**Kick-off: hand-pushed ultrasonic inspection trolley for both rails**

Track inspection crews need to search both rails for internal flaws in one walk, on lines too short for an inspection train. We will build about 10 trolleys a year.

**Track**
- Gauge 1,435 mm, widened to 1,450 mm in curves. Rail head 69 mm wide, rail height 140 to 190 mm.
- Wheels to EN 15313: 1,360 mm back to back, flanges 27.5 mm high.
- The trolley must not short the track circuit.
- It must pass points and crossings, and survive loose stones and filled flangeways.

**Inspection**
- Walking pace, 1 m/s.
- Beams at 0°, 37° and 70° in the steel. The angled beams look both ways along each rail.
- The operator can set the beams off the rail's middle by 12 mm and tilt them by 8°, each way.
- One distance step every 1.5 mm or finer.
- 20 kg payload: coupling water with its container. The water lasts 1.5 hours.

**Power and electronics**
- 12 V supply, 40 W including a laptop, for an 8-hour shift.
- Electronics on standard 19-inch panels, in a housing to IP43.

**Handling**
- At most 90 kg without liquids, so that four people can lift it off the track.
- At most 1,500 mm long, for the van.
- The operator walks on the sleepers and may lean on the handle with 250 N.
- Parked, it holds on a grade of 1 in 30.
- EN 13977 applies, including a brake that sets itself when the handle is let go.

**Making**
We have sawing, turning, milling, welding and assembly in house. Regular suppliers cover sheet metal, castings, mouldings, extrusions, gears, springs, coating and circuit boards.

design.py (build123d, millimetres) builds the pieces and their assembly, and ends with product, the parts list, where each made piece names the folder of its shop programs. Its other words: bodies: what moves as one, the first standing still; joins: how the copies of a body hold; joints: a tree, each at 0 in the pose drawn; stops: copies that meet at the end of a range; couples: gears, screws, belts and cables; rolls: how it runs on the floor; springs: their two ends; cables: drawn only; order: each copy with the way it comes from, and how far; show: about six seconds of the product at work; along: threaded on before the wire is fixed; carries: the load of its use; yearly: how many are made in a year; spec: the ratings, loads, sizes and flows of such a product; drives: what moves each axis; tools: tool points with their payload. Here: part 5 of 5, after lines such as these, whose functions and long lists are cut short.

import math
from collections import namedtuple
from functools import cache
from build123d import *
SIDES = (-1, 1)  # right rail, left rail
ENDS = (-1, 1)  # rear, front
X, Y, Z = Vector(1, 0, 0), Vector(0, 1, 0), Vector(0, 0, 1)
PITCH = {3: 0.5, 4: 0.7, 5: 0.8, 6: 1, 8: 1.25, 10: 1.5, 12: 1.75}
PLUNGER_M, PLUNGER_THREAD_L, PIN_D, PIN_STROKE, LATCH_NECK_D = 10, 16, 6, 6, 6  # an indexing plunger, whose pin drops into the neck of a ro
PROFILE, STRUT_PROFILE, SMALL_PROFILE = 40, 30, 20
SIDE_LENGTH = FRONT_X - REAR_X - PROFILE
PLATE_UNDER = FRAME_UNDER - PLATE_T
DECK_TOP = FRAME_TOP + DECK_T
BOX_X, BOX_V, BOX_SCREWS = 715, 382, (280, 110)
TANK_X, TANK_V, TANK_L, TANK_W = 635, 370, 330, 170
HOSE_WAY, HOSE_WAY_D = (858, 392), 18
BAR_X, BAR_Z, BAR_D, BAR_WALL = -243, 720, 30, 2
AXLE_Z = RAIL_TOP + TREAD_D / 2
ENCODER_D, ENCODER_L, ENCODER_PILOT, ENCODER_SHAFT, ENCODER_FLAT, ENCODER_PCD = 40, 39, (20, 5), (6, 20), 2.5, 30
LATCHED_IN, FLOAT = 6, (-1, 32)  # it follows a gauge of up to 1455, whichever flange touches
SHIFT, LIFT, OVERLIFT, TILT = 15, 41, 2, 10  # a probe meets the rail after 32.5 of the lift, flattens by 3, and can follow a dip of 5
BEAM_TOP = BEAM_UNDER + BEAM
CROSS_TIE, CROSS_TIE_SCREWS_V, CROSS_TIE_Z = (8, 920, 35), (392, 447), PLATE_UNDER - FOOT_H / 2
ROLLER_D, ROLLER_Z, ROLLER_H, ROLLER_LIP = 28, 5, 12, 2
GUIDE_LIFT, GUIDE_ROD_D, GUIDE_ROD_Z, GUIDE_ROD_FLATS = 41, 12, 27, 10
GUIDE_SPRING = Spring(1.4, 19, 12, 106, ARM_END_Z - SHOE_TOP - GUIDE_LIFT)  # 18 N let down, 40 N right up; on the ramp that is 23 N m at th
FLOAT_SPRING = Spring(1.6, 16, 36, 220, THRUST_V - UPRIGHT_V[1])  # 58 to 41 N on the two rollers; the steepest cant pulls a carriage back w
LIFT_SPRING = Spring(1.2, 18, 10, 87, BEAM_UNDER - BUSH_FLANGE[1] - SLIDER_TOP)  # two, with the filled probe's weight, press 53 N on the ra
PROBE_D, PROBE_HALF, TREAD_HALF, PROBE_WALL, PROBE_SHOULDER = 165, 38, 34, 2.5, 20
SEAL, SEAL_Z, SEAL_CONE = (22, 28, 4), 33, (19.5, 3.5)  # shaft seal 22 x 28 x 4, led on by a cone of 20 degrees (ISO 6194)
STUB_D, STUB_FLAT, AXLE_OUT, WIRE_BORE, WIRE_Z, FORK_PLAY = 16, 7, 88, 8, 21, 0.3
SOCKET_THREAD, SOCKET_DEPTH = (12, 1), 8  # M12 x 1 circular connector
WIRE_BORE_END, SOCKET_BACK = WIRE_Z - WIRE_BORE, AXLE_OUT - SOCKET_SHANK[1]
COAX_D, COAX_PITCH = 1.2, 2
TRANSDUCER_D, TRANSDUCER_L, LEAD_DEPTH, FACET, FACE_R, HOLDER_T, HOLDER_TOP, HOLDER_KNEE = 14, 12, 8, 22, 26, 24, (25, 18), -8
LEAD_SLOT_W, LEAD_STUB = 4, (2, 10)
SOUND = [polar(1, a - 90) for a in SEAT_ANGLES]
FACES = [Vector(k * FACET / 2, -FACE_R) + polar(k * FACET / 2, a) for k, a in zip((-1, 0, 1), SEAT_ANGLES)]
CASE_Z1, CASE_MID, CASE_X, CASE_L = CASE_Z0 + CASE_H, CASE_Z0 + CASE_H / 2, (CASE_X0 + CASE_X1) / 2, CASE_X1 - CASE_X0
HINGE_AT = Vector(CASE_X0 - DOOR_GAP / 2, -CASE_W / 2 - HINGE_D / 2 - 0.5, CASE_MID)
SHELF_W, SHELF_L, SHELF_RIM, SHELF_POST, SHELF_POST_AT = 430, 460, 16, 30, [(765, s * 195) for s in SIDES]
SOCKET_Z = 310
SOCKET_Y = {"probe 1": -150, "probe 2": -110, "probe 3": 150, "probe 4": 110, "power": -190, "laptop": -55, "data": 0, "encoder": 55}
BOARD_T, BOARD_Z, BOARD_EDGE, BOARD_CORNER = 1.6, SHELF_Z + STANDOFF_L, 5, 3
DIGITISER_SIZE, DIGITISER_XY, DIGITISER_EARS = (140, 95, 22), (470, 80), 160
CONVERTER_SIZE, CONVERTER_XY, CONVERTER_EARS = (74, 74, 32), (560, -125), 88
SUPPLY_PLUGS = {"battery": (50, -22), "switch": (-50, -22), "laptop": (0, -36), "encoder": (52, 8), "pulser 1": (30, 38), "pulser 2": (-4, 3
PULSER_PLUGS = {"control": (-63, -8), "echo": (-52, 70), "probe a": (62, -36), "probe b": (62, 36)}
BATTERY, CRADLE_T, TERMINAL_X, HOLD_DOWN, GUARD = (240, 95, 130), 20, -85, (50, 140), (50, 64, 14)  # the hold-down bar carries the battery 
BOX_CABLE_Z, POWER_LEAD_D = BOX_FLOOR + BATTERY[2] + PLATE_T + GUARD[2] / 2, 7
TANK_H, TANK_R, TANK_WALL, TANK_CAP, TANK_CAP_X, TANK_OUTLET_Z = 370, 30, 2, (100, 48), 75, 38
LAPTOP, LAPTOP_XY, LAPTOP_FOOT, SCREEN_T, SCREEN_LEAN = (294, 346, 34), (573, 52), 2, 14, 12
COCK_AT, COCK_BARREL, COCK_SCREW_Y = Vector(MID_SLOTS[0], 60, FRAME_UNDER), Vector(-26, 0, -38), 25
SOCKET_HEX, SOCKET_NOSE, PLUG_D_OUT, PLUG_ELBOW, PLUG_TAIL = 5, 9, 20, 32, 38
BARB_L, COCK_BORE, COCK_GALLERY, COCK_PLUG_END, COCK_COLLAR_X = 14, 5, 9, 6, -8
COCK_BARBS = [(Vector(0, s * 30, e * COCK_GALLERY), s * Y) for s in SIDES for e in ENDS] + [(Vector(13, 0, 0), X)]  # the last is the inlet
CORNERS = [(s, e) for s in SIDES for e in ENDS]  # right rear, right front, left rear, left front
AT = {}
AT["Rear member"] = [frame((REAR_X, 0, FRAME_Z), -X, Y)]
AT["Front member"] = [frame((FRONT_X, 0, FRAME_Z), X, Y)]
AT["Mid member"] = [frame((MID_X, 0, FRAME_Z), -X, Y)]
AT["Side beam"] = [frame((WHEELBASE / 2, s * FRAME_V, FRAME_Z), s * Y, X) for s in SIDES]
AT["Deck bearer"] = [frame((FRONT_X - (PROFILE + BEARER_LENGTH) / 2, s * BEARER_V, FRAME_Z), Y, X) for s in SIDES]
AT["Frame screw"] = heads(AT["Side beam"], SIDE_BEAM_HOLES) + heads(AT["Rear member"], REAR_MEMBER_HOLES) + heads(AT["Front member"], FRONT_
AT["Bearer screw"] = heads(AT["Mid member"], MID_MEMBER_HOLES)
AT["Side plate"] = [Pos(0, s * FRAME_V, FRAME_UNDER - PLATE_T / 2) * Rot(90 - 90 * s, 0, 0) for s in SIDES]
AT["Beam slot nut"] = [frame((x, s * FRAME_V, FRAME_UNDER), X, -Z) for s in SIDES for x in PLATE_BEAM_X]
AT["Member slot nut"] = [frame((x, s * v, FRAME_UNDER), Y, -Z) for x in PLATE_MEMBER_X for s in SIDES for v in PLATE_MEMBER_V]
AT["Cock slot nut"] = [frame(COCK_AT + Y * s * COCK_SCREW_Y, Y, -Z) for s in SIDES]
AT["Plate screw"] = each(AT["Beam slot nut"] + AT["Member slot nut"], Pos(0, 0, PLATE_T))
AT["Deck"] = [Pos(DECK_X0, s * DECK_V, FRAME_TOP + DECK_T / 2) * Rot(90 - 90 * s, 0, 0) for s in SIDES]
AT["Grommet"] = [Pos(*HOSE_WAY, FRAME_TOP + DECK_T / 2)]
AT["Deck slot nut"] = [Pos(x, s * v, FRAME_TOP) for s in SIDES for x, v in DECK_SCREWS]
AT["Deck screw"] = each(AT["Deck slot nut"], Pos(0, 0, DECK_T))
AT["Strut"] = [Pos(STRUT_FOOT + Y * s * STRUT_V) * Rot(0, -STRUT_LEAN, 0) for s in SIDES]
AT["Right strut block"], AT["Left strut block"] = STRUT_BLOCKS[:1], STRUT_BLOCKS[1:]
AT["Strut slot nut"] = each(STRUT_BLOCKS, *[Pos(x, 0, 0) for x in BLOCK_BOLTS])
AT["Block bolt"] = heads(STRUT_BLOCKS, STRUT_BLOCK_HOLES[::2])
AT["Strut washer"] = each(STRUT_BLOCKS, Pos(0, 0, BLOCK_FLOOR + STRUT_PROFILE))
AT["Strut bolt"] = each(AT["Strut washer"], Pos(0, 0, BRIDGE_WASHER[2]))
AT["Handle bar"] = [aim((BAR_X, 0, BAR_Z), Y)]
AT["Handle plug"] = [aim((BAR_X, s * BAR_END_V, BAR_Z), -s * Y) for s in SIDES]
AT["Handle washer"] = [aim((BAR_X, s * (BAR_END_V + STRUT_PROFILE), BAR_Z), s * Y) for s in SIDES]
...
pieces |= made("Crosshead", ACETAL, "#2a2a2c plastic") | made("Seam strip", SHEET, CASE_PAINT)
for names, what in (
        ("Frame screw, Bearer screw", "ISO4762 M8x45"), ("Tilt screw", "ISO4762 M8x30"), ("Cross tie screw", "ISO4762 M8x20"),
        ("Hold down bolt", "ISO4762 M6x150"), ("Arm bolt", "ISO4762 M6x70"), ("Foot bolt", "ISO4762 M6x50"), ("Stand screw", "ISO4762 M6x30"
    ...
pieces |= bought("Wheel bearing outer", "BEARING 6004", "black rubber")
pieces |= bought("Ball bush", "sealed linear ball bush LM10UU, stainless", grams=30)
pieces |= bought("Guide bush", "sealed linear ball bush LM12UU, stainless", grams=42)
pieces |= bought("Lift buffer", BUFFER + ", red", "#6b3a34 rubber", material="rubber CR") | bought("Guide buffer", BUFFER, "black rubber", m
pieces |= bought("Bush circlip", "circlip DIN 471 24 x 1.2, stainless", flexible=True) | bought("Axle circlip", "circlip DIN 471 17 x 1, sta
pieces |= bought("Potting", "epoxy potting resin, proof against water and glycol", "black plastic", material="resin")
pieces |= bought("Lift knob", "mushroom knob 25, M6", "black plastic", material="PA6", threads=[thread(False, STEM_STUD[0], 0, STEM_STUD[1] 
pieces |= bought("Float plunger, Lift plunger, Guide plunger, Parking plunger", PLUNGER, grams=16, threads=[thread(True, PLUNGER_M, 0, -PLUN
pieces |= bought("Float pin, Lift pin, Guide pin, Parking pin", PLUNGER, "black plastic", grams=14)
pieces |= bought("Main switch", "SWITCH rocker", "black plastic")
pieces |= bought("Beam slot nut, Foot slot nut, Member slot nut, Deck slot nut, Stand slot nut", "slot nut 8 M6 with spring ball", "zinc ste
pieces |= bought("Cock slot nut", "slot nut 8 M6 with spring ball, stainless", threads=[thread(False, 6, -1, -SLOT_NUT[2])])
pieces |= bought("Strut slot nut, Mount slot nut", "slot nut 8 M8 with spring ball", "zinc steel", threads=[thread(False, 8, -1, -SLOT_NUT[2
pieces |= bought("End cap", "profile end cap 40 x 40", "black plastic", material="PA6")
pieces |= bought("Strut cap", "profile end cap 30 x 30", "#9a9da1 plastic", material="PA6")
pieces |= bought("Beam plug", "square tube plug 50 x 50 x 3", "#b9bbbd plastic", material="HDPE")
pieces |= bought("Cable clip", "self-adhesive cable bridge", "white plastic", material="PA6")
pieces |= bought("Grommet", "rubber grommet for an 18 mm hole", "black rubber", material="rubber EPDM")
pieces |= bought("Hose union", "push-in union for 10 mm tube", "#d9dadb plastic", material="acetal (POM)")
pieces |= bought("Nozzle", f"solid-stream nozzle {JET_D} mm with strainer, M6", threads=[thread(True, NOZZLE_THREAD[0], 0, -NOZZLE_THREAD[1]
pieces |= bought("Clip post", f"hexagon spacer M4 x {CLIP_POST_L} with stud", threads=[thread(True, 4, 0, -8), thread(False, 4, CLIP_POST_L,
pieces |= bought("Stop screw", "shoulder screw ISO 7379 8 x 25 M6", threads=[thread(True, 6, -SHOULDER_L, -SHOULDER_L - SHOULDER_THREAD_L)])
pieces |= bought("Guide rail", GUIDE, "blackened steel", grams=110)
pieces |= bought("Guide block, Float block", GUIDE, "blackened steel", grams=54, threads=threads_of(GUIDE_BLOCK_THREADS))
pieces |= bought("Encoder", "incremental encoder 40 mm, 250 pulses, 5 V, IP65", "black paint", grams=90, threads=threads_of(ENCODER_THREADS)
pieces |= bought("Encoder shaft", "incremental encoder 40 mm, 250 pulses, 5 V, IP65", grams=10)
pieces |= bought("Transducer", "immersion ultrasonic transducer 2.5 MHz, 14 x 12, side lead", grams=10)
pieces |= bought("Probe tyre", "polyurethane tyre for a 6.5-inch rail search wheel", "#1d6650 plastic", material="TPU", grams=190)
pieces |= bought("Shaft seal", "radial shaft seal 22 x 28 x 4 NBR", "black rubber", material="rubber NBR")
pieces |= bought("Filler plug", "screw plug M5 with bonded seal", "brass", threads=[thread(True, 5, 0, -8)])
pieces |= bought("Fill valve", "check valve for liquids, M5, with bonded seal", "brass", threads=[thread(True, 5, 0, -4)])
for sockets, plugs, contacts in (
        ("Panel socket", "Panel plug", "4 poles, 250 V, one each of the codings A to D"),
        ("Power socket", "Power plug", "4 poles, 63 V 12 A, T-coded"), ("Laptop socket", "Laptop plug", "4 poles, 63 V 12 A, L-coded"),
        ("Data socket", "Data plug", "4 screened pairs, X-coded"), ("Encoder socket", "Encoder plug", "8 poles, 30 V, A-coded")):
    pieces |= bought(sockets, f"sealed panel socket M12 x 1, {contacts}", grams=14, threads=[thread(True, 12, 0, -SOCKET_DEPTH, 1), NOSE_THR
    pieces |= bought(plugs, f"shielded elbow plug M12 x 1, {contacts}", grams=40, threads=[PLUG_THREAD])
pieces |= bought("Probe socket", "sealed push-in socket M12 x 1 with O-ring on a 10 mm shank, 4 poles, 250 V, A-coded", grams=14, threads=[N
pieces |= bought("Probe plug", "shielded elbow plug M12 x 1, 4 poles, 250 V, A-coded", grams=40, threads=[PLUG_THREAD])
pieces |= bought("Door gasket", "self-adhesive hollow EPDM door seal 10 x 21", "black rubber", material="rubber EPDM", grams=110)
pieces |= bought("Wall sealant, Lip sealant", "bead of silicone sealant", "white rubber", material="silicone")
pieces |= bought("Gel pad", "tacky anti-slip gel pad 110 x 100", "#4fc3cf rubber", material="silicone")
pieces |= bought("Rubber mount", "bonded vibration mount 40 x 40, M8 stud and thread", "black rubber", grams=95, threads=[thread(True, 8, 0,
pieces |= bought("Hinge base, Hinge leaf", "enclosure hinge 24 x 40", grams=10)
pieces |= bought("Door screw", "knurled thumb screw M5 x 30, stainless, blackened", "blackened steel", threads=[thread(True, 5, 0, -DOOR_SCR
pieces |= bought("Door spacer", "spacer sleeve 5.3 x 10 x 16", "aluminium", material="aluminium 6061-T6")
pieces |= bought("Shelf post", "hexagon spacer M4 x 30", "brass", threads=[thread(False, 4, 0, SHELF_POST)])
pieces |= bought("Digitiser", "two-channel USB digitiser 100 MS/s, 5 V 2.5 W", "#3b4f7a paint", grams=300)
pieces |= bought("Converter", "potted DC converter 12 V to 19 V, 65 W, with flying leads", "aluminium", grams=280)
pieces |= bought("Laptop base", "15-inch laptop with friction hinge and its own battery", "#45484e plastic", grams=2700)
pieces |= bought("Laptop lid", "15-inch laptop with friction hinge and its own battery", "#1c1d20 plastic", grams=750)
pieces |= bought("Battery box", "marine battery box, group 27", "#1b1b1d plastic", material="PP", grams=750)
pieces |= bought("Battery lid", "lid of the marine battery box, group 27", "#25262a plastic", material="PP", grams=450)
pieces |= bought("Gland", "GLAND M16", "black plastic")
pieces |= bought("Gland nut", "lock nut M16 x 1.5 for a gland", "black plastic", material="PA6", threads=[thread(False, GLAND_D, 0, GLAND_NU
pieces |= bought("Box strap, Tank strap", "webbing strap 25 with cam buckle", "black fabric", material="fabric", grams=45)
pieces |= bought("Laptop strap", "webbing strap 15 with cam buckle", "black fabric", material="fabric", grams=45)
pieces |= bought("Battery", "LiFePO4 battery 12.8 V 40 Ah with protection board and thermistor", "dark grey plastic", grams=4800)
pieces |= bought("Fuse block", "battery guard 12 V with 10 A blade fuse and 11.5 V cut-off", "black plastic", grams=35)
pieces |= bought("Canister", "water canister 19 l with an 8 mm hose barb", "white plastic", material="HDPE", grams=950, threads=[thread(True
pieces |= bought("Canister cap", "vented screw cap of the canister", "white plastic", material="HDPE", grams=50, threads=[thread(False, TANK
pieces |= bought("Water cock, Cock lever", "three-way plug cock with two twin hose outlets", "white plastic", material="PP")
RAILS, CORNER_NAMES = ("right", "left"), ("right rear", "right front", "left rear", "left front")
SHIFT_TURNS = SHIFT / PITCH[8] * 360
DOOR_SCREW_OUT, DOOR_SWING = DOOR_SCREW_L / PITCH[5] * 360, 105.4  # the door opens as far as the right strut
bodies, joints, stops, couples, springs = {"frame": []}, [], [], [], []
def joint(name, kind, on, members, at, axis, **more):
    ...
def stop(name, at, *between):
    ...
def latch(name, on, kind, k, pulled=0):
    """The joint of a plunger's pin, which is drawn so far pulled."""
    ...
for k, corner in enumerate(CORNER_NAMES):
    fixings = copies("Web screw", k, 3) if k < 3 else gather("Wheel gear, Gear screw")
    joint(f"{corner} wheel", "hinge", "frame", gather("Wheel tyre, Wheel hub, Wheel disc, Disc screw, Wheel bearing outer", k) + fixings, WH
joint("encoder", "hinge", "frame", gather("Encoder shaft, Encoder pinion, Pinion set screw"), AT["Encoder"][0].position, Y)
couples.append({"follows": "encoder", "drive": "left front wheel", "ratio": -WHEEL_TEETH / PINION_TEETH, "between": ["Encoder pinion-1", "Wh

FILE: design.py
for k, (s, rail) in enumerate(zip(SIDES, RAILS)):
    follower, shift, spring = f"{rail} float", f"{rail} shift", AT["Float spring"][k]
    latch(f"{rail} parking pin", "frame", "Parking", k, PIN_STROKE)
    latch(f"{follower} latch", "frame", "Float", k)
    members = gather("Tie beam, Tie beam screw, Thrust bush, Guide arm, Arm plate, Arm screw, Float block, Float block screw, Guide housing, Housing screw, Guide bush, Guide buffer, Guide spring, "
                     "Clip post, Tube clip, Clip screw, Water tube, Hose union, Nozzle", k, 2)
    joint(follower, "slide", "frame", members, AT["Tie beam"][k].position, s * Y, range=list(FLOAT), after={f"{follower} latch": PIN_STROKE})
    for end in FLOAT:
        stop(follower, end, f"Guide arm-{2 * k + 1}", f"Stop screw-{2 * k + 1}")
    springs.append({"copy": f"Float spring-{k + 1}", "from": ["frame", raised(spring.position)], "to": [follower, raised(spot(spring, 0, 0, FLOAT_SPRING.fitted))]})
    members = gather("Probe beam, Beam plug, Beam washer, Beam screw, Saddle, Saddle screw, Guide block, Shift arm, Shift nut, Nut screw, Beam sleeve, Arm washer, Arm bolt, Arm nut, "
                     "Lift bush, Bush circlip, Ball bush, Latch block, Latch screw, Lift plunger", k, 2)
    joint(shift, "slide", follower, members + [f"Cable clip-{k + 1}"], AT["Probe beam"][k].position, s * Y, range=[-SHIFT, SHIFT])
    joint(f"{shift} knob", "hinge", follower, gather("Shift screw, Shift knob, Knob set screw, Tail washer, Tail nut", k, 2), AT["Shift screw"][k].position, s * Y, range=[-SHIFT_TURNS, SHIFT_TURNS])
    couples.append({"follows": shift, "drive": f"{shift} knob", "ratio": -PITCH[8] / 360, "between": gather("Shift nut, Shift screw", k, 2)})
    stop(shift, -SHIFT, *gather("Shift nut, Shift knob", k, 2))
    stop(shift, SHIFT, *gather("Shift nut, Shift screw", k, 2))

for k, ((s, e), corner) in enumerate(zip(CORNERS, CORNER_NAMES)):
    shift, lift, tilt = f"{RAILS[k // 2]} shift", f"{corner} lift", f"{corner} tilt"
    latch(f"{lift} latch", shift, "Lift", k)
    joint(lift, "slide", shift, gather("Slider, Lift rod, Rod screw, Lift buffer, Stop sleeve, Sleeve screw, Lift stem, Lift knob", k), AT["Slider"][k].position, Z,
          range=[-LIFT, OVERLIFT], after={f"{lift} latch": PIN_STROKE})
    stop(lift, -LIFT, copies("Lift buffer", k)[0], copies("Lift bush", k)[0])
    stop(lift, OVERLIFT, copies("Slider", k)[0], copies("Lift bush", k)[0])
    bodies[shift] += copies("Lift spring", k)
    springs += [{"copy": c, "from": [shift, raised(spot(place_of(c), 0, 0, LIFT_SPRING.fitted))], "to": [lift, raised(place_of(c).position)]} for c in copies("Lift spring", k)]
    members = gather("Fork, Tilt screw, Tilt washer, Axle cap, Cap screw, Probe axle, Transducer block, Transducer, Block dowel, Probe bearing inner, Shim, Axle circlip, "
                     "Probe socket, Socket set screw, Potting, Probe plug", k)
    joint(tilt, "hinge", lift, members, AT["Slider"][k].position, X, range=[-TILT, TILT], holds_by=gather("Fork, Slider", k))
    for way in ENDS:
        stop(tilt, way * TILT, *gather("Fork, Slider", k))
    joint(f"{corner} probe", "hinge", tilt, gather("Probe tyre, Cheek, Clamp ring, Ring screw, Shaft seal, Filler plug, Fill valve, Probe bearing outer", k), PROBES[k].position, Y)
    follower, leg, spring = f"{RAILS[k // 2]} float", f"{corner} guide", AT["Guide spring"][k]
    members = gather("Guide rod, Guide shoe, Roller spacer, Roller bearing inner, Roller screw, Crosshead, Crosshead pin, Guide plunger", k)
    joint(leg, "slide", follower, members, AT["Guide rod"][k].position, Z, range=[-GUIDE_LIFT, OVERLIFT], after={f"{leg} latch": PIN_STROKE})
    latch(f"{leg} latch", leg, "Guide", k)
    stop(leg, -GUIDE_LIFT, *gather("Crosshead, Guide buffer", k))
    stop(leg, OVERLIFT, *gather("Crosshead, Guide arm", k))
    springs.append({"copy": f"Guide spring-{k + 1}", "from": [follower, raised(spot(spring, 0, 0, GUIDE_SPRING.fitted))], "to": [leg, raised(spring.position)]})
    joint(f"{corner} roller", "hinge", leg, gather("Guide roller, Roller bearing outer", k), AT["Guide roller"][k].position, Z)

joint("door screw", "screw", "frame", ["Door screw-1"], AT["Door screw"][0].position, -X, pitch=PITCH[5], range=[0, DOOR_SCREW_OUT], comes_out=True)
joint("door", "hinge", "frame", gather("Door, Door pane, Door gasket, Door spacer, Hinge leaf, Leaf screw, Leaf nut"), HINGE_AT, Z, range=[0, DOOR_SWING], after={"door screw": DOOR_SCREW_OUT})
stop("door", DOOR_SWING, "Door pane-1", "Strut-1")
joint("laptop lid", "hinge", "frame", ["Laptop lid-1"], AT["Laptop lid"][0].position, Y, range=[-89 - SCREEN_LEAN, 30], holds_by=["Laptop lid-1", "Laptop base-1"])  # it closes down to the strap
joint("water cock", "hinge", "frame", ["Cock lever-1"], AT["Cock lever"][0].position, -X, range=[-90, 90], holds_by=["Cock lever-1", "Water cock-1"])


def joined(names, hosts, how):
    """Joins the copies of a piece, in equal shares, to their hosts."""
    share = len(names) // len(hosts)
    return [[name, hosts[n // share], how] for n, name in enumerate(names)]


joins = joined(copies("End cap"), gather("Rear member, Front member"), "press") + joined(copies("Strut cap"), copies("Strut"), "press")
joins += joined(copies("Cable clip"), gather("Probe beam, Deck"), "glue")
posts = ["Hinge post-1", "End post-1", "Latch post-1", "End post-2"]
joins += joined(copies("Lip nut"), gather("Bottom cover, Top cover"), "press") + joined(copies("Lip sealant"), posts + posts[2:] + posts[:2], "glue")
for name, host, how in (
        ("Handle plug", "Handle bar", "glue"), ("Wheel bearing outer", "Wheel hub", "press"), ("Roller bearing outer", "Guide roller", "press"),
        ("Tube clip", "Water tube", "clamp"), ("Beam plug", "Probe beam", "press"),
        ("Hose union", "Water tube", "press"),  # its toothed collet grips the tube and its O-ring seals it
        ("Door pane", "Door", "glue"),  # on acrylic foam tape 1 thick, which lets the pane grow with heat
        ("Carrier dowel", "Axle carrier", "press"), ("Foot dowel", "End plate", "press"), ("Thrust bush", "Tie beam", "press"), ("Ball bush", "Lift bush", "glue"),
        ("Door gasket", "Door", "glue"), ("Panel gasket", "End panel", "glue"), ("Wall sealant", "Bottom cover", "glue"), ("Gel pad", "Top cover", "glue"),
        ("Guide bush", "Guide housing", "glue"), ("Guide buffer", "Guide housing", "glue"), ("Crosshead pin", "Guide rod", "press"), ("Lift buffer", "Stop sleeve", "glue"),
        ("Bush circlip", "Lift bush", "snap"), ("Axle circlip", "Probe axle", "snap"), ("Block dowel", "Probe axle", "press"), ("Potting", "Probe axle", "glue"),
        ("Lift bush", "Probe beam", "press"), ("Transducer", "Transducer block", "glue"), ("Shaft seal", "Cheek", "press"),
        ("Probe bearing outer", "Cheek", "press"), ("Clinch nut", "Bottom cover", "press"), ("Standoff", "Board rack", "press"), ("Main switch", "Board rack", "snap"),
        ("Door spacer", "Door", "glue"), ("Battery", "Battery cradle", "press"), ("Laptop base", "Top cover", "rests"), ("Battery lid", "Battery box", "rests"),
        ("Box strap", "Battery lid", "tie"), ("Tank strap", "Canister", "tie"), ("Laptop strap", "Laptop base", "tie"),
        ("Laptop strap", "Top cover", "glue")):
    joins += joined(copies(name), copies(host), how)
joins += [["Encoder bracket-1", "Axle sleeve-4", "clamp"]]


# Order of assembly
def put(names, way, travel):
    return [{"put": names, "from": xyz(way), "travel": travel}]


def axial(names, travel, sense=1):
    """Each copy comes in along its own z axis; those that look the same way go in together."""
    ways = {}
    for name in names:
        ways.setdefault(tuple(xyz(heading(place_of(name)) * sense)), []).append(name)
    return [step for way, some in ways.items() for step in put(some, way, travel)]


def in_turn(names, travel, k=None, units=4):
    return [step for name in names.split(", ") for step in axial(copies(name, k, units), travel)]


def group(name, steps, way, travel):
    return [{"group": name, "steps": steps}, *put([f"@{name}"], way, travel)]


first = lambda name: [{"put": [name]}]
RUN = SIDE_LENGTH + 100  # a slot nut slides in from the end of its profile
order = first("Mid member-1") + put(copies("Cock slot nut") + copies("Member slot nut", 1, 3) + copies("Mount slot nut", 0, 2), Y, RUN)
for k, s in enumerate(SIDES):
    nuts = gather("Beam slot nut, Foot slot nut, Strut slot nut, Stand slot nut", k, 2) + copies("Deck slot nut", k, 2)[2:]
    order += group(f"{RAILS[k]} side beam", first(f"Side beam-{k + 1}") + put(nuts, X, RUN), s * Y, 30) + axial(copies("Frame screw")[2 * k:2 * k + 2], 60)
    nuts = copies("Deck slot nut", k, 2)[:2] + [f"Mount slot nut-{k + 3}"]
    order += group(f"{RAILS[k]} bearer", first(f"Deck bearer-{k + 1}") + put(nuts, X, RUN), X, 30) + axial(copies("Bearer screw", k, 2), 110)
for k, (e, member) in zip((0, 2), zip(ENDS, ("Rear member", "Front member"))):
    order += group(member.lower(), first(f"{member}-1") + put(copies("Member slot nut", k, 3), Y, RUN), e * X, 30)
order += axial(copies("Frame screw")[4:], 60) + put(copies("Side plate"), -Z, 20) + in_turn("Plate screw", 30)

for k, (s, e) in enumerate(CORNERS):
    order += group(f"carrier {k + 1}", first(f"Axle carrier-{k + 1}") + in_turn("Carrier dowel", 15, k), -Z, 20) + in_turn("Carrier screw", 30, k)
    steps = first(f"End plate-{k + 1}") + in_turn("Foot dowel", 15, k) + put(gather("Guide rail, Guide block", k), Z, 20) + in_turn("Rail screw", 20, k)
    steps += put(copies("Float block", k), -s * Y, 60) + in_turn("Saddle, Saddle screw, Arm plate, Float block screw", 20, k)
    order += group(f"end plate {k + 1}", steps, -Z, 20) + in_turn("Foot screw, Foot bolt", 60, k)
order += put(["Cross tie-1"], -Z, 45) + in_turn("Cross tie screw", 25) + put(copies("Tie bar"), -Z, 40)


def guide_steps(k):
    roller = first(f"Guide roller-{k + 1}") + axial(gather("Roller bearing outer, Roller bearing inner", k), 20)
    leg = first(f"Guide rod-{k + 1}") + put(copies("Guide shoe", k), -Z, 15) + put(copies("Roller spacer", k), -Z, 30)
    leg += group(f"roller {k + 1}", roller, -Z, 20) + in_turn("Roller screw", 40, k) + in_turn("Guide spring", 170, k)
    lower, upper = copies("Guide bush", k)
    steps = first(f"Guide housing-{k + 1}") + put([lower], Z, 65) + put([upper], Z, 35) + in_turn("Guide buffer", 15, k)
    return steps + group(f"leg {k + 1}", leg, -Z, 140) + put(copies("Crosshead", k), Z, 25) + in_turn("Crosshead pin", 30, k)


for side, (s, rail) in enumerate(zip(SIDES, RAILS)):
    steps = first(f"Tie beam-{side + 1}") + axial(copies("Thrust bush", side, 2), 30, -1)
    for k, e in zip((2 * side, 2 * side + 1), ENDS):
        steps += put(copies("Guide arm", k), e * X, 20) + in_turn("Tie beam screw", 35, k)
        steps += group(f"guide {k + 1}", guide_steps(k), s * Y, 80) + in_turn("Housing screw", 50, k) + axial(gather("Guide plunger, Guide pin", k), 30)
    order += group(f"{rail} follower", steps, -Z, 250)
order += in_turn("Arm screw, Stop screw, Clip post", 45)
order += in_turn("Stub axle", 80) + in_turn("Axle screw", 70) + in_turn("Axle sleeve", 270)

steps = first("Encoder bracket-1") + axial(gather("Encoder, Encoder shaft"), 40, -1) + in_turn("Encoder screw, Encoder pinion, Pinion set screw", 25)
order += group("odometer", steps, Y, 220) + in_turn("Bracket screw", 30)
for k, (s, rail) in enumerate(zip(SIDES, RAILS)):
    steps = first(f"Parking arm-{k + 1}") + axial(gather("Parking plunger, Parking pin", k, 2), 25)
    order += group(f"{rail} parking lock", steps, s * Y, 220) + in_turn("Parking arm screw", 55, k, 2)
for k, (s, e) in enumerate(CORNERS):
    rings = list(zip(copies("Wheel bearing outer", k), copies("Wheel bearing inner", k)))
    steps = first(f"Wheel hub-{k + 1}") + axial(rings[0], 20) + in_turn("Bearing spacer", 100, k) + axial(rings[1], 20) + put(copies("Wheel tyre", k), -s * Y, 120)
    steps += in_turn("Web screw", 25, k, 3) if k < 3 else put(["Wheel gear-1"], -Y, 15) + in_turn("Gear screw", 35)
    order += group(f"wheel {k + 1}", steps + in_turn("Wheel disc, Disc screw", 25, k), s * Y, 140) + in_turn("Axle collar, Axle nut", 25, k)
for k, (s, e) in enumerate(CORNERS):  # after the wheels, whose flanges would not pass the rear tubes
    steps = first(f"Water tube-{k + 1}") + put(copies("Tube clip", k), -s * Y, 75) + in_turn("Nozzle", 20, k)
    order += group(f"water tube {k + 1}", steps, s * Y, 150) + in_turn("Clip screw, Hose union", 20, k)

order += axial(gather("Right strut block, Left strut block"), 20) + in_turn("Block bolt", 50)
steps = first("Handle bar-1") + axial(copies("Handle plug"), 35, -1)
order += [step for k, s in enumerate(SIDES) for step in put(copies("Strut", k, 2), -s * Y, 50)] + in_turn("Strut washer, Strut bolt", 80)
order += group("handle bar", steps, Z, 60) + in_turn("Handle washer, Handle bolt", 70) + in_turn("End cap, Strut cap", 20)

order += put(copies("Deck"), Z, 20) + in_turn("Deck screw, Grommet", 20) + put(copies("Shift stand"), Z, 20) + in_turn("Stand screw", 40)


def probe_steps(k, s):
    steps = first(f"Probe axle-{k + 1}")
    steps += group(f"transducers {k + 1}", first(f"Transducer block-{k + 1}") + in_turn("Transducer", 25, k), s * Y, 110) + in_turn("Block dowel", 55, k)
    steps += in_turn("Probe socket, Socket set screw", 15, k) + [{"put": copies("Potting", k), "in_place": "poured"}]  # the leads are drawn through and soldered first
    for n in (2 * k, 2 * k + 1):
        cheek = first(f"Cheek-{n + 1}") + in_turn("Shaft seal", 20, n, 8) + axial(gather("Probe bearing outer, Probe bearing inner", n, 8), 15)
        steps += group(f"cheek {n + 1}", cheek, heading(AT["Cheek"][n]), 80)
    steps += put(copies("Probe tyre", k), s * Y, 140)  # stretched over the cheeks
    steps += in_turn("Fill valve, Clamp ring, Ring screw, Filler plug, Shim, Axle circlip", 70, k) + put(copies("Fork", k), Z, 100) + put(copies("Axle cap", k), -Z, 30)
    return steps + in_turn("Cap screw", 40, k)


for side, (s, rail) in enumerate(zip(SIDES, RAILS)):
    order += put(copies("Float spring", side, 2), Z, 30) + put(copies("Shift screw", side, 2), -s * Y, 180) + in_turn("Tail washer, Tail nut", 15, side, 2)
    order += axial(gather("Float plunger, Float pin", side, 2), 30)
    order += group(f"{rail} shift arm", first(f"Shift arm-{side + 1}") + in_turn("Shift nut, Nut screw", 20, side, 2), -s * Y, 55)
    order += axial(copies("Shift knob", side, 2), 20, -1) + in_turn("Knob set screw", 15, side, 2)
    steps = first(f"Probe beam-{side + 1}") + put(copies("Lift bush", side, 2), -Z, 60) + put(copies("Ball bush", side, 2)[::2], Z, 65) + put(copies("Ball bush", side, 2)[1::2], Z, 35)
    steps += in_turn("Bush circlip, Beam plug, Beam sleeve, Latch block, Latch screw", 60, side, 2)
    for k in (2 * side, 2 * side + 1):
        slider = first(f"Slider-{k + 1}") + in_turn("Lift rod, Rod screw, Lift stem", 35, k) + in_turn("Lift spring", 160, k)
        steps += group(f"slider {k + 1}", slider, -Z, 180) + axial(gather("Lift plunger, Lift pin", k), 30) + in_turn("Lift knob, Lift buffer, Stop sleeve, Sleeve screw", 40, k)
        steps += group(f"probe {k + 1}", probe_steps(k, s), -Z, 60) + in_turn("Tilt washer, Tilt screw", 35, k)
    order += group(f"{rail} carriage", steps, Z, 330) + in_turn("Beam washer, Beam screw, Arm washer, Arm bolt, Arm nut", 80, side, 2)

order += put(gather("Water cock, Cock lever"), -Z, 20) + in_turn("Cock screw, Rubber mount", 25)
steps = first("Bottom cover-1") + in_turn("Clinch nut", 10) + in_turn("Lip nut", 10, 0, 2) + put(gather("Hinge post, Latch post, End post"), Z, 330) + axial(copies("Post screw", 0, 2), 20)
order += group("case", steps + in_turn("Shelf post", 10) + axial(copies("Shelf screw", 0, 2), 20), Z, 60) + in_turn("Mount washer, Mount screw", 20)
steps = first("Board rack-1") + put(copies("Standoff"), -Z, 15) + in_turn("Main switch, Supply board, Pulser board, Board screw, Digitiser, Digitiser screw, Digitiser nut, Converter, Converter screw, Converter nut", 25)
order += group("rack", steps, -X, SHELF_L + 10) + axial(copies("Shelf screw", 1, 2), 20) + put(["Blank panel-1"], -X, 20) + in_turn("Rack screw", 20)
order += group("top cover", first("Top cover-1") + in_turn("Lip nut", 10, 1, 2), Z, 100) + axial(copies("Post screw", 1, 2), 20)
order += [step for k, s in enumerate(SIDES) for step in put(copies("Seam strip", k, 2), s * Y, 10)] + in_turn("Seam screw", 15)
order += [{"put": copies(name), "in_place": "poured"} for name in ("Wall sealant", "Lip sealant")]
steps = first("End panel-1") + put(["Panel gasket-1"], -X, 10) + in_turn("Panel socket, Power socket, Laptop socket, Data socket, Encoder socket, Socket nut", 15)
order += group("end panel", steps, X, 20) + in_turn("Panel screw", 15)
steps = first("Door-1") + put(["Door pane-1"], -X, 10) + in_turn("Door spacer", 25) + put(gather("Hinge leaf, Hinge base"), -Y, 10) + in_turn("Leaf screw, Leaf nut", 12) + in_turn("Door gasket", 25)
order += group("door", steps, -X, 30) + in_turn("Hinge screw", 12) + in_turn("Door screw", 40)
order += put(["Battery box-1"], Z, 230) + in_turn("Box washer, Box screw, Box nut, Gland, Gland nut", 25) + in_turn("Battery cradle, Battery, Hold down, Fuse block, Guard screw, Hold down bolt", 240) + in_turn("Hold down nut", 80) + in_turn("Battery lid", 230)
order += in_turn("Canister", 420) + in_turn("Canister cap", 60) + [{"put": [name], "in_place": "tied"} for name in gather("Box strap, Tank strap")]
order += in_turn("Probe plug, Panel plug, Power plug, Laptop plug, Data plug, Encoder plug, Cable clip, Gel pad", 15) + put(gather("Laptop base, Laptop lid"), Z, 30) + [{"put": ["Laptop strap-1"], "in_place": "tied"}]


def lead(d, finish, *points, radius=None):
    """A cable through corner points, on the frame unless a body is named before them, with every corner rounded."""
    way, body = [], "frame"
    for point in points:
        if isinstance(point, str):
            body = point
        else:
            way.append((body, Vector(point)))
    legs = [b - a for (_, a), (_, b) in zip(way, way[1:])]
    through = [(*way[0], legs[0])]
    for n, ((body, corner), before, after) in enumerate(zip(way[1:], legs, legs[1:])):
        room = min(before.length * (0.98 if n == 0 else 0.49), after.length * (0.98 if n == len(legs) - 2 else 0.49))
        cut = min((radius or 4 * d) * math.tan(math.radians(before.get_angle(after)) / 2), room)
        for at, along in ((corner - before.normalized() * cut, before), (corner + after.normalized() * cut, after)):
            if (at - through[-1][1]).length > d / 2:
                through.append((body, at, along))
    if (way[-1][1] - through[-1][1]).length <= d / 2:
        through.pop()
    through.append((*way[-1], legs[-1]))
    return {"d": d, "finish": finish, "through": [[body, raised(at), xyz(along.normalized())] for body, at, along in through]}


# Supply: the battery gives 12.8 V, 3 A in the mean and 7 A at most, through the guard's 10 A fuse and low-voltage cut-off, the power lead, the board's 7.5 A fuse and the main switch;
# it is charged through the power lead's plug. The converter makes 19 V at 3.4 A for the laptop, which feeds the digitiser over the data lead.
# The supply board makes 5 V at 0.1 A for the encoder and its sequencer; each pulser board makes 5 V at 0.1 A for its receiver and 180 V at 10 mA from 12 V.
# Each transducer has a pulser channel, reached by its micro-coax and its probe's lead. The encoder's lead goes to the supply board, whose sequencer fires the channels in turn,
# sets each one's gain and triggers the digitiser. Over a second USB pair in the data lead it takes its settings from the laptop, and sends the number, channel and position of every shot.
# Nothing is driven, so there is no stop button. At the laptop the data lead ends in two USB plugs
# The leads in the cabinet are drawn to the boards' pads; each ends in a keyed plug or a screw terminal there
GREEN, BLACK, RED, GREY, HOSE = "#2f8078 plastic", "black rubber", "red plastic", "grey plastic", "white plastic"
plug_tail = lambda place, more=0: spot(place, 0, PLUG_TAIL + more, PLUG_ELBOW)
panel_back = {name: spot(place, 0, 0, -SOCKET_DEPTH) for name, place in PANEL_SOCKETS.items()}
supply_pad = lambda name: spot(AT["Supply board"][0], *SUPPLY_PLUGS[name], BOARD_T)
pulser_pad = lambda k, name: spot(AT["Pulser board"][k], *PULSER_PLUGS[name], BOARD_T)
digitiser_port = lambda e, y: spot(AT["Digitiser"][0], e * DIGITISER_SIZE[0] / 2, y, DIGITISER_SIZE[2] / 2)
level = lambda p, z: Vector(p.X, p.Y, z)
PROBE_LEAD_D, UNDER_CASE = 7, DECK_TOP + 5.2
cables = []
for k, ((s, e), corner) in enumerate(zip(CORNERS, CORNER_NAMES)):
    fork, name, x, deck_x, top = f"{corner} tilt", f"probe {k + 1}", BEAM_CLIP_X + 4 * e, DECK_CLIP[0] + 4 * e, BEAM_TOP + 5.2
    for n, (face, sound) in enumerate(zip(FACES, SOUND)):
        start = (face - sound * LEAD_DEPTH)
        u, lane = e * start.X, COAX_PITCH * e * (n - 1)
        way = [(u, start.Y, LEAD_STUB[1]), (u, start.Y, WIRE_Z), *[(lane, -SEAL[0], WIRE_Z)] * abs(n - 1), (lane, 0, WIRE_Z), (lane, 0, SOCKET_BACK)]
        cables.append(lead(COAX_D, "white plastic", fork, *[spot(PROBES[k], *p) for p in way]))
    slack = [(400, s * 870, 90), (x, s * 835, 130), (x, s * 835, 310)] if e < 0 else [(640, s * 865, 270), (x, s * 850, 230), (x, s * 840, 320)]
    cables.append(lead(PROBE_LEAD_D, GREEN, fork, plug_tail(AT["Probe plug"][k]), plug_tail(AT["Probe plug"][k], 45), f"{RAILS[k // 2]} shift", *slack, (x, s * 795, top), (x, s * 700, top),
                       (x, s * 620, top + 15), "frame", (deck_x, s * 560, 290), (deck_x, s * 545, UNDER_CASE), (deck_x, SOCKET_Y[name], UNDER_CASE),
                       level(plug_tail(PANEL_PLUGS[name]), UNDER_CASE), plug_tail(PANEL_PLUGS[name]), radius=35))
    pad = pulser_pad(k // 2, "probe a" if (e < 0) == (s < 0) else "probe b")
    cables.append(lead(5, GREY, panel_back[name], panel_back[name] - X * 50, level(pad, SOCKET_Z), pad))

fuse = AT["Fuse block"][0]
for s, colour in zip(SIDES, (BLACK, RED)):
    terminal = spot(AT["Battery"][0], TERMINAL_X, s * 25, BATTERY[2] + 10)
    cables.append(lead(3, colour, terminal, terminal + Z * 20, spot(fuse, -65, s * 25, 30), spot(fuse, -45, s * 25, 7), spot(fuse, -25, s * 25, 7)))
    tab, pad = spot(AT["Main switch"][0], s * 3.5, 0, -17.1), supply_pad("switch") - Y * s * 2.5
    cables.append(lead(2.5, RED, tab, tab + X * 20, level(pad, tab.Z), pad))
power = plug_tail(PANEL_PLUGS["power"])
cables.append(lead(POWER_LEAD_D, BLACK, spot(fuse, 25, 0, 7), (power.X, -BOX_V, DECK_TOP + BOX_CABLE_Z), plug_tail(PANEL_PLUGS["power"], 50), power))
cables.append(lead(6, BLACK, panel_back["power"], (560, SOCKET_Y["power"], SOCKET_Z), level(supply_pad("battery"), SOCKET_Z), supply_pad("battery")))
back = spot(AT["Encoder"][0], 0, 0, -ENCODER_L)
gap_z = (AXLE_Z + SMALL_PROFILE / 2 + PLATE_UNDER) / 2  # between the tie bar and the side plate
cables.append(lead(5, GREY, back, back - Y * 20, (885, 555, gap_z), (885, 140, gap_z), level(plug_tail(PANEL_PLUGS["encoder"]), gap_z), plug_tail(PANEL_PLUGS["encoder"])))
cables.append(lead(4, GREY, panel_back["encoder"], (850, SOCKET_Y["encoder"], SOCKET_Z), (790, -12, 325), (560, -12, 325), level(supply_pad("encoder"), 325), supply_pad("encoder")))
for name, y in (("data", 60), ("laptop", -107)):
    tail, port = plug_tail(PANEL_PLUGS[name]), spot(AT["Laptop base"][0], LAPTOP[0] / 2, y, 16)
    cables.append(lead(4.5, BLACK, tail, level(tail, 560), (915, (tail.Y + port.Y) / 2, CASE_Z1 + 16), (840, port.Y, CASE_Z1 + 3), port + X * 40, port))
cables.append(lead(4.5, BLACK, panel_back["data"], (620, 0, SOCKET_Z), digitiser_port(1, -38) + X * 40, digitiser_port(1, -38)))
cables.append(lead(4, BLACK, panel_back["data"], (850, 0, SOCKET_Z), (790, 10, 360), (440, 10, 360), level(supply_pad("data"), 360), supply_pad("data")))
feed, outlet = (spot(AT["Converter"][0], e * 20, -20, CONVERTER_SIZE[2]) for e in ENDS)
cables.append(lead(5, BLACK, supply_pad("laptop"), level(supply_pad("laptop"), 330), level(feed, 330), feed))
cables.append(lead(5, BLACK, outlet, level(outlet, 340), (790, SOCKET_Y["laptop"], 340), (850, SOCKET_Y["laptop"], SOCKET_Z), panel_back["laptop"]))
for k in range(2):
    start, end, z = supply_pad(f"pulser {k + 1}"), pulser_pad(k, "control"), 305 + 35 * k
    cables.append(lead(5, GREY, start, level(start, z), level(end, z), end))
    start, end = pulser_pad(k, "echo"), digitiser_port(1, (-26, 36)[k])
    cables.append(lead(2.8, "brown plastic", start, level(start, 298), level(end + X * 55, 298), end + X * 28, end))
cables.append(lead(4, GREY, supply_pad("trigger"), level(supply_pad("trigger"), 305), (365, 0, 305), digitiser_port(-1, -35) - X * 35, digitiser_port(-1, -35)))

# Water falls from the canister through the cock to the nozzle that leads the probes on each rail, whichever way the trolley runs.
# The 10 x 8 hoses end at the barbs' tips; each goes on over its barb under an ear clip
barb = lambda n, more=0: COCK_AT + COCK_BARREL + COCK_BARBS[n][0] + COCK_BARBS[n][1] * (BARB_L + more)
outlet = spot(AT["Canister"][0], TANK_L / 2 + 22, HOSE_WAY[1] - TANK_V, TANK_OUTLET_Z)
over_tie = CROSS_TIE_Z + CROSS_TIE[2] / 2 + 5.5
cables.append(lead(10, HOSE, outlet, (*HOSE_WAY, outlet.Z), (*HOSE_WAY, 110), (HOSE_WAY[0], COCK_AT.Y, 110), (765, COCK_AT.Y, over_tie), (670, COCK_AT.Y, over_tie), barb(-1, 120), barb(-1), radius=35))
for k, ((s, e), tube) in enumerate(zip(CORNERS, AT["Water tube"])):
    start, x = barb(k), tube.position.X + e * 30
    run = [(start.X, s * 400, start.Z), (x, s * 400, start.Z - 2)] if e < 0 else [(start.X, s * 290, start.Z), (650, s * 290, over_tie), (x, s * 290, over_tie), (x, s * 355, gap_z)]
    cables.append(lead(10, HOSE, start, *run, f"{RAILS[k // 2]} float", (x, s * 480, gap_z), (x, s * 531, gap_z), spot(tube, 0, -55, 0), spot(tube, 0, -2, 0), radius=35))

on_rails = lambda part, value: {f"{rail} {part}": value for rail in RAILS}
on_corners = lambda part, value: {f"{corner} {part}": value for corner in CORNER_NAMES}
RUN_LENGTH = 900

product = {
    "name": "Rail ultrasonic inspection trolley",
    "yearly": 10,
    "pieces": pieces,
    "bodies": bodies,
    "joins": joins,
    "joints": joints,
    "stops": stops,
    "couples": couples,
    "springs": springs,
    "drives": [],  # it is pushed and set by hand
    # On the track it rolls on its treads of 180; on the floor it stands and rolls on the flanges
    "rolls": {"along": [1, 0, 0], "wheels": [[f"{corner} wheel", f"Wheel tyre-{k + 1}"] for k, corner in enumerate(CORNER_NAMES)]},
    "cables": cables,
    "order": order,
    "show": [{"move": on_rails("float latch", PIN_STROKE) | on_corners("lift latch", PIN_STROKE) | on_corners("guide latch", PIN_STROKE), "seconds": 0.5},
             {"move": on_corners("guide", -GUIDE_LIFT), "seconds": 0.5},
             {"move": on_rails("float", LATCHED_IN) | on_corners("lift", -LIFT), "seconds": 1},
             {"move": on_rails("float", 24) | on_rails("shift knob", SHIFT_TURNS * 0.8) | {f"{corner} tilt": 6 * s for corner, (s, e) in zip(CORNER_NAMES, CORNERS)}, "seconds": 1},
             {"move": on_rails("float", LATCHED_IN) | on_rails("shift knob", 0) | on_corners("tilt", 0) | {"water cock": 90}, "seconds": 1},
             {"move": {"roll": RUN_LENGTH} | on_corners("probe", math.degrees(2 * RUN_LENGTH / PROBE_D))
              | {f"{corner} roller": -s * math.degrees(2 * RUN_LENGTH / ROLLER_D) for corner, (s, e) in zip(CORNER_NAMES, CORNERS)}, "seconds": 3, "steady": True}],
    "tools": [{"on": "Deck-2", "at": raised((TANK_X, TANK_V, DECK_TOP)), "payload_kg": 20}],
    "carries": [{"on": ["Deck-2"], "newtons": 200}],  # a full canister
    "spec": {"grams": 77000,
             "volts": 12, "watts": 40, "run_hours": 8,  # with the laptop
             "ip": 43,  # the cabinet, against rain
             "flows": [{"of": "water", "bar": 0.05, "in": raised(barb(-1, -2)), "out": raised(barb(k, -2)), "open": {"water cock": 90 * e}, "shut": {"water cock": 0}, "bore": COCK_BORE - 1}
                       for k, e in enumerate(ENDS)],
             "loads": [{"on": "Handle bar-1", "newtons": 250, "way": [1, 0, -0.5], "at": raised((BAR_X, 0, BAR_Z))}],
             "work": [{"drive": f"{rail} shift knob", "by": "finger", "out": f"{rail} shift", "travel": 2 * SHIFT, "newtons": 80} for rail in RAILS]},
}
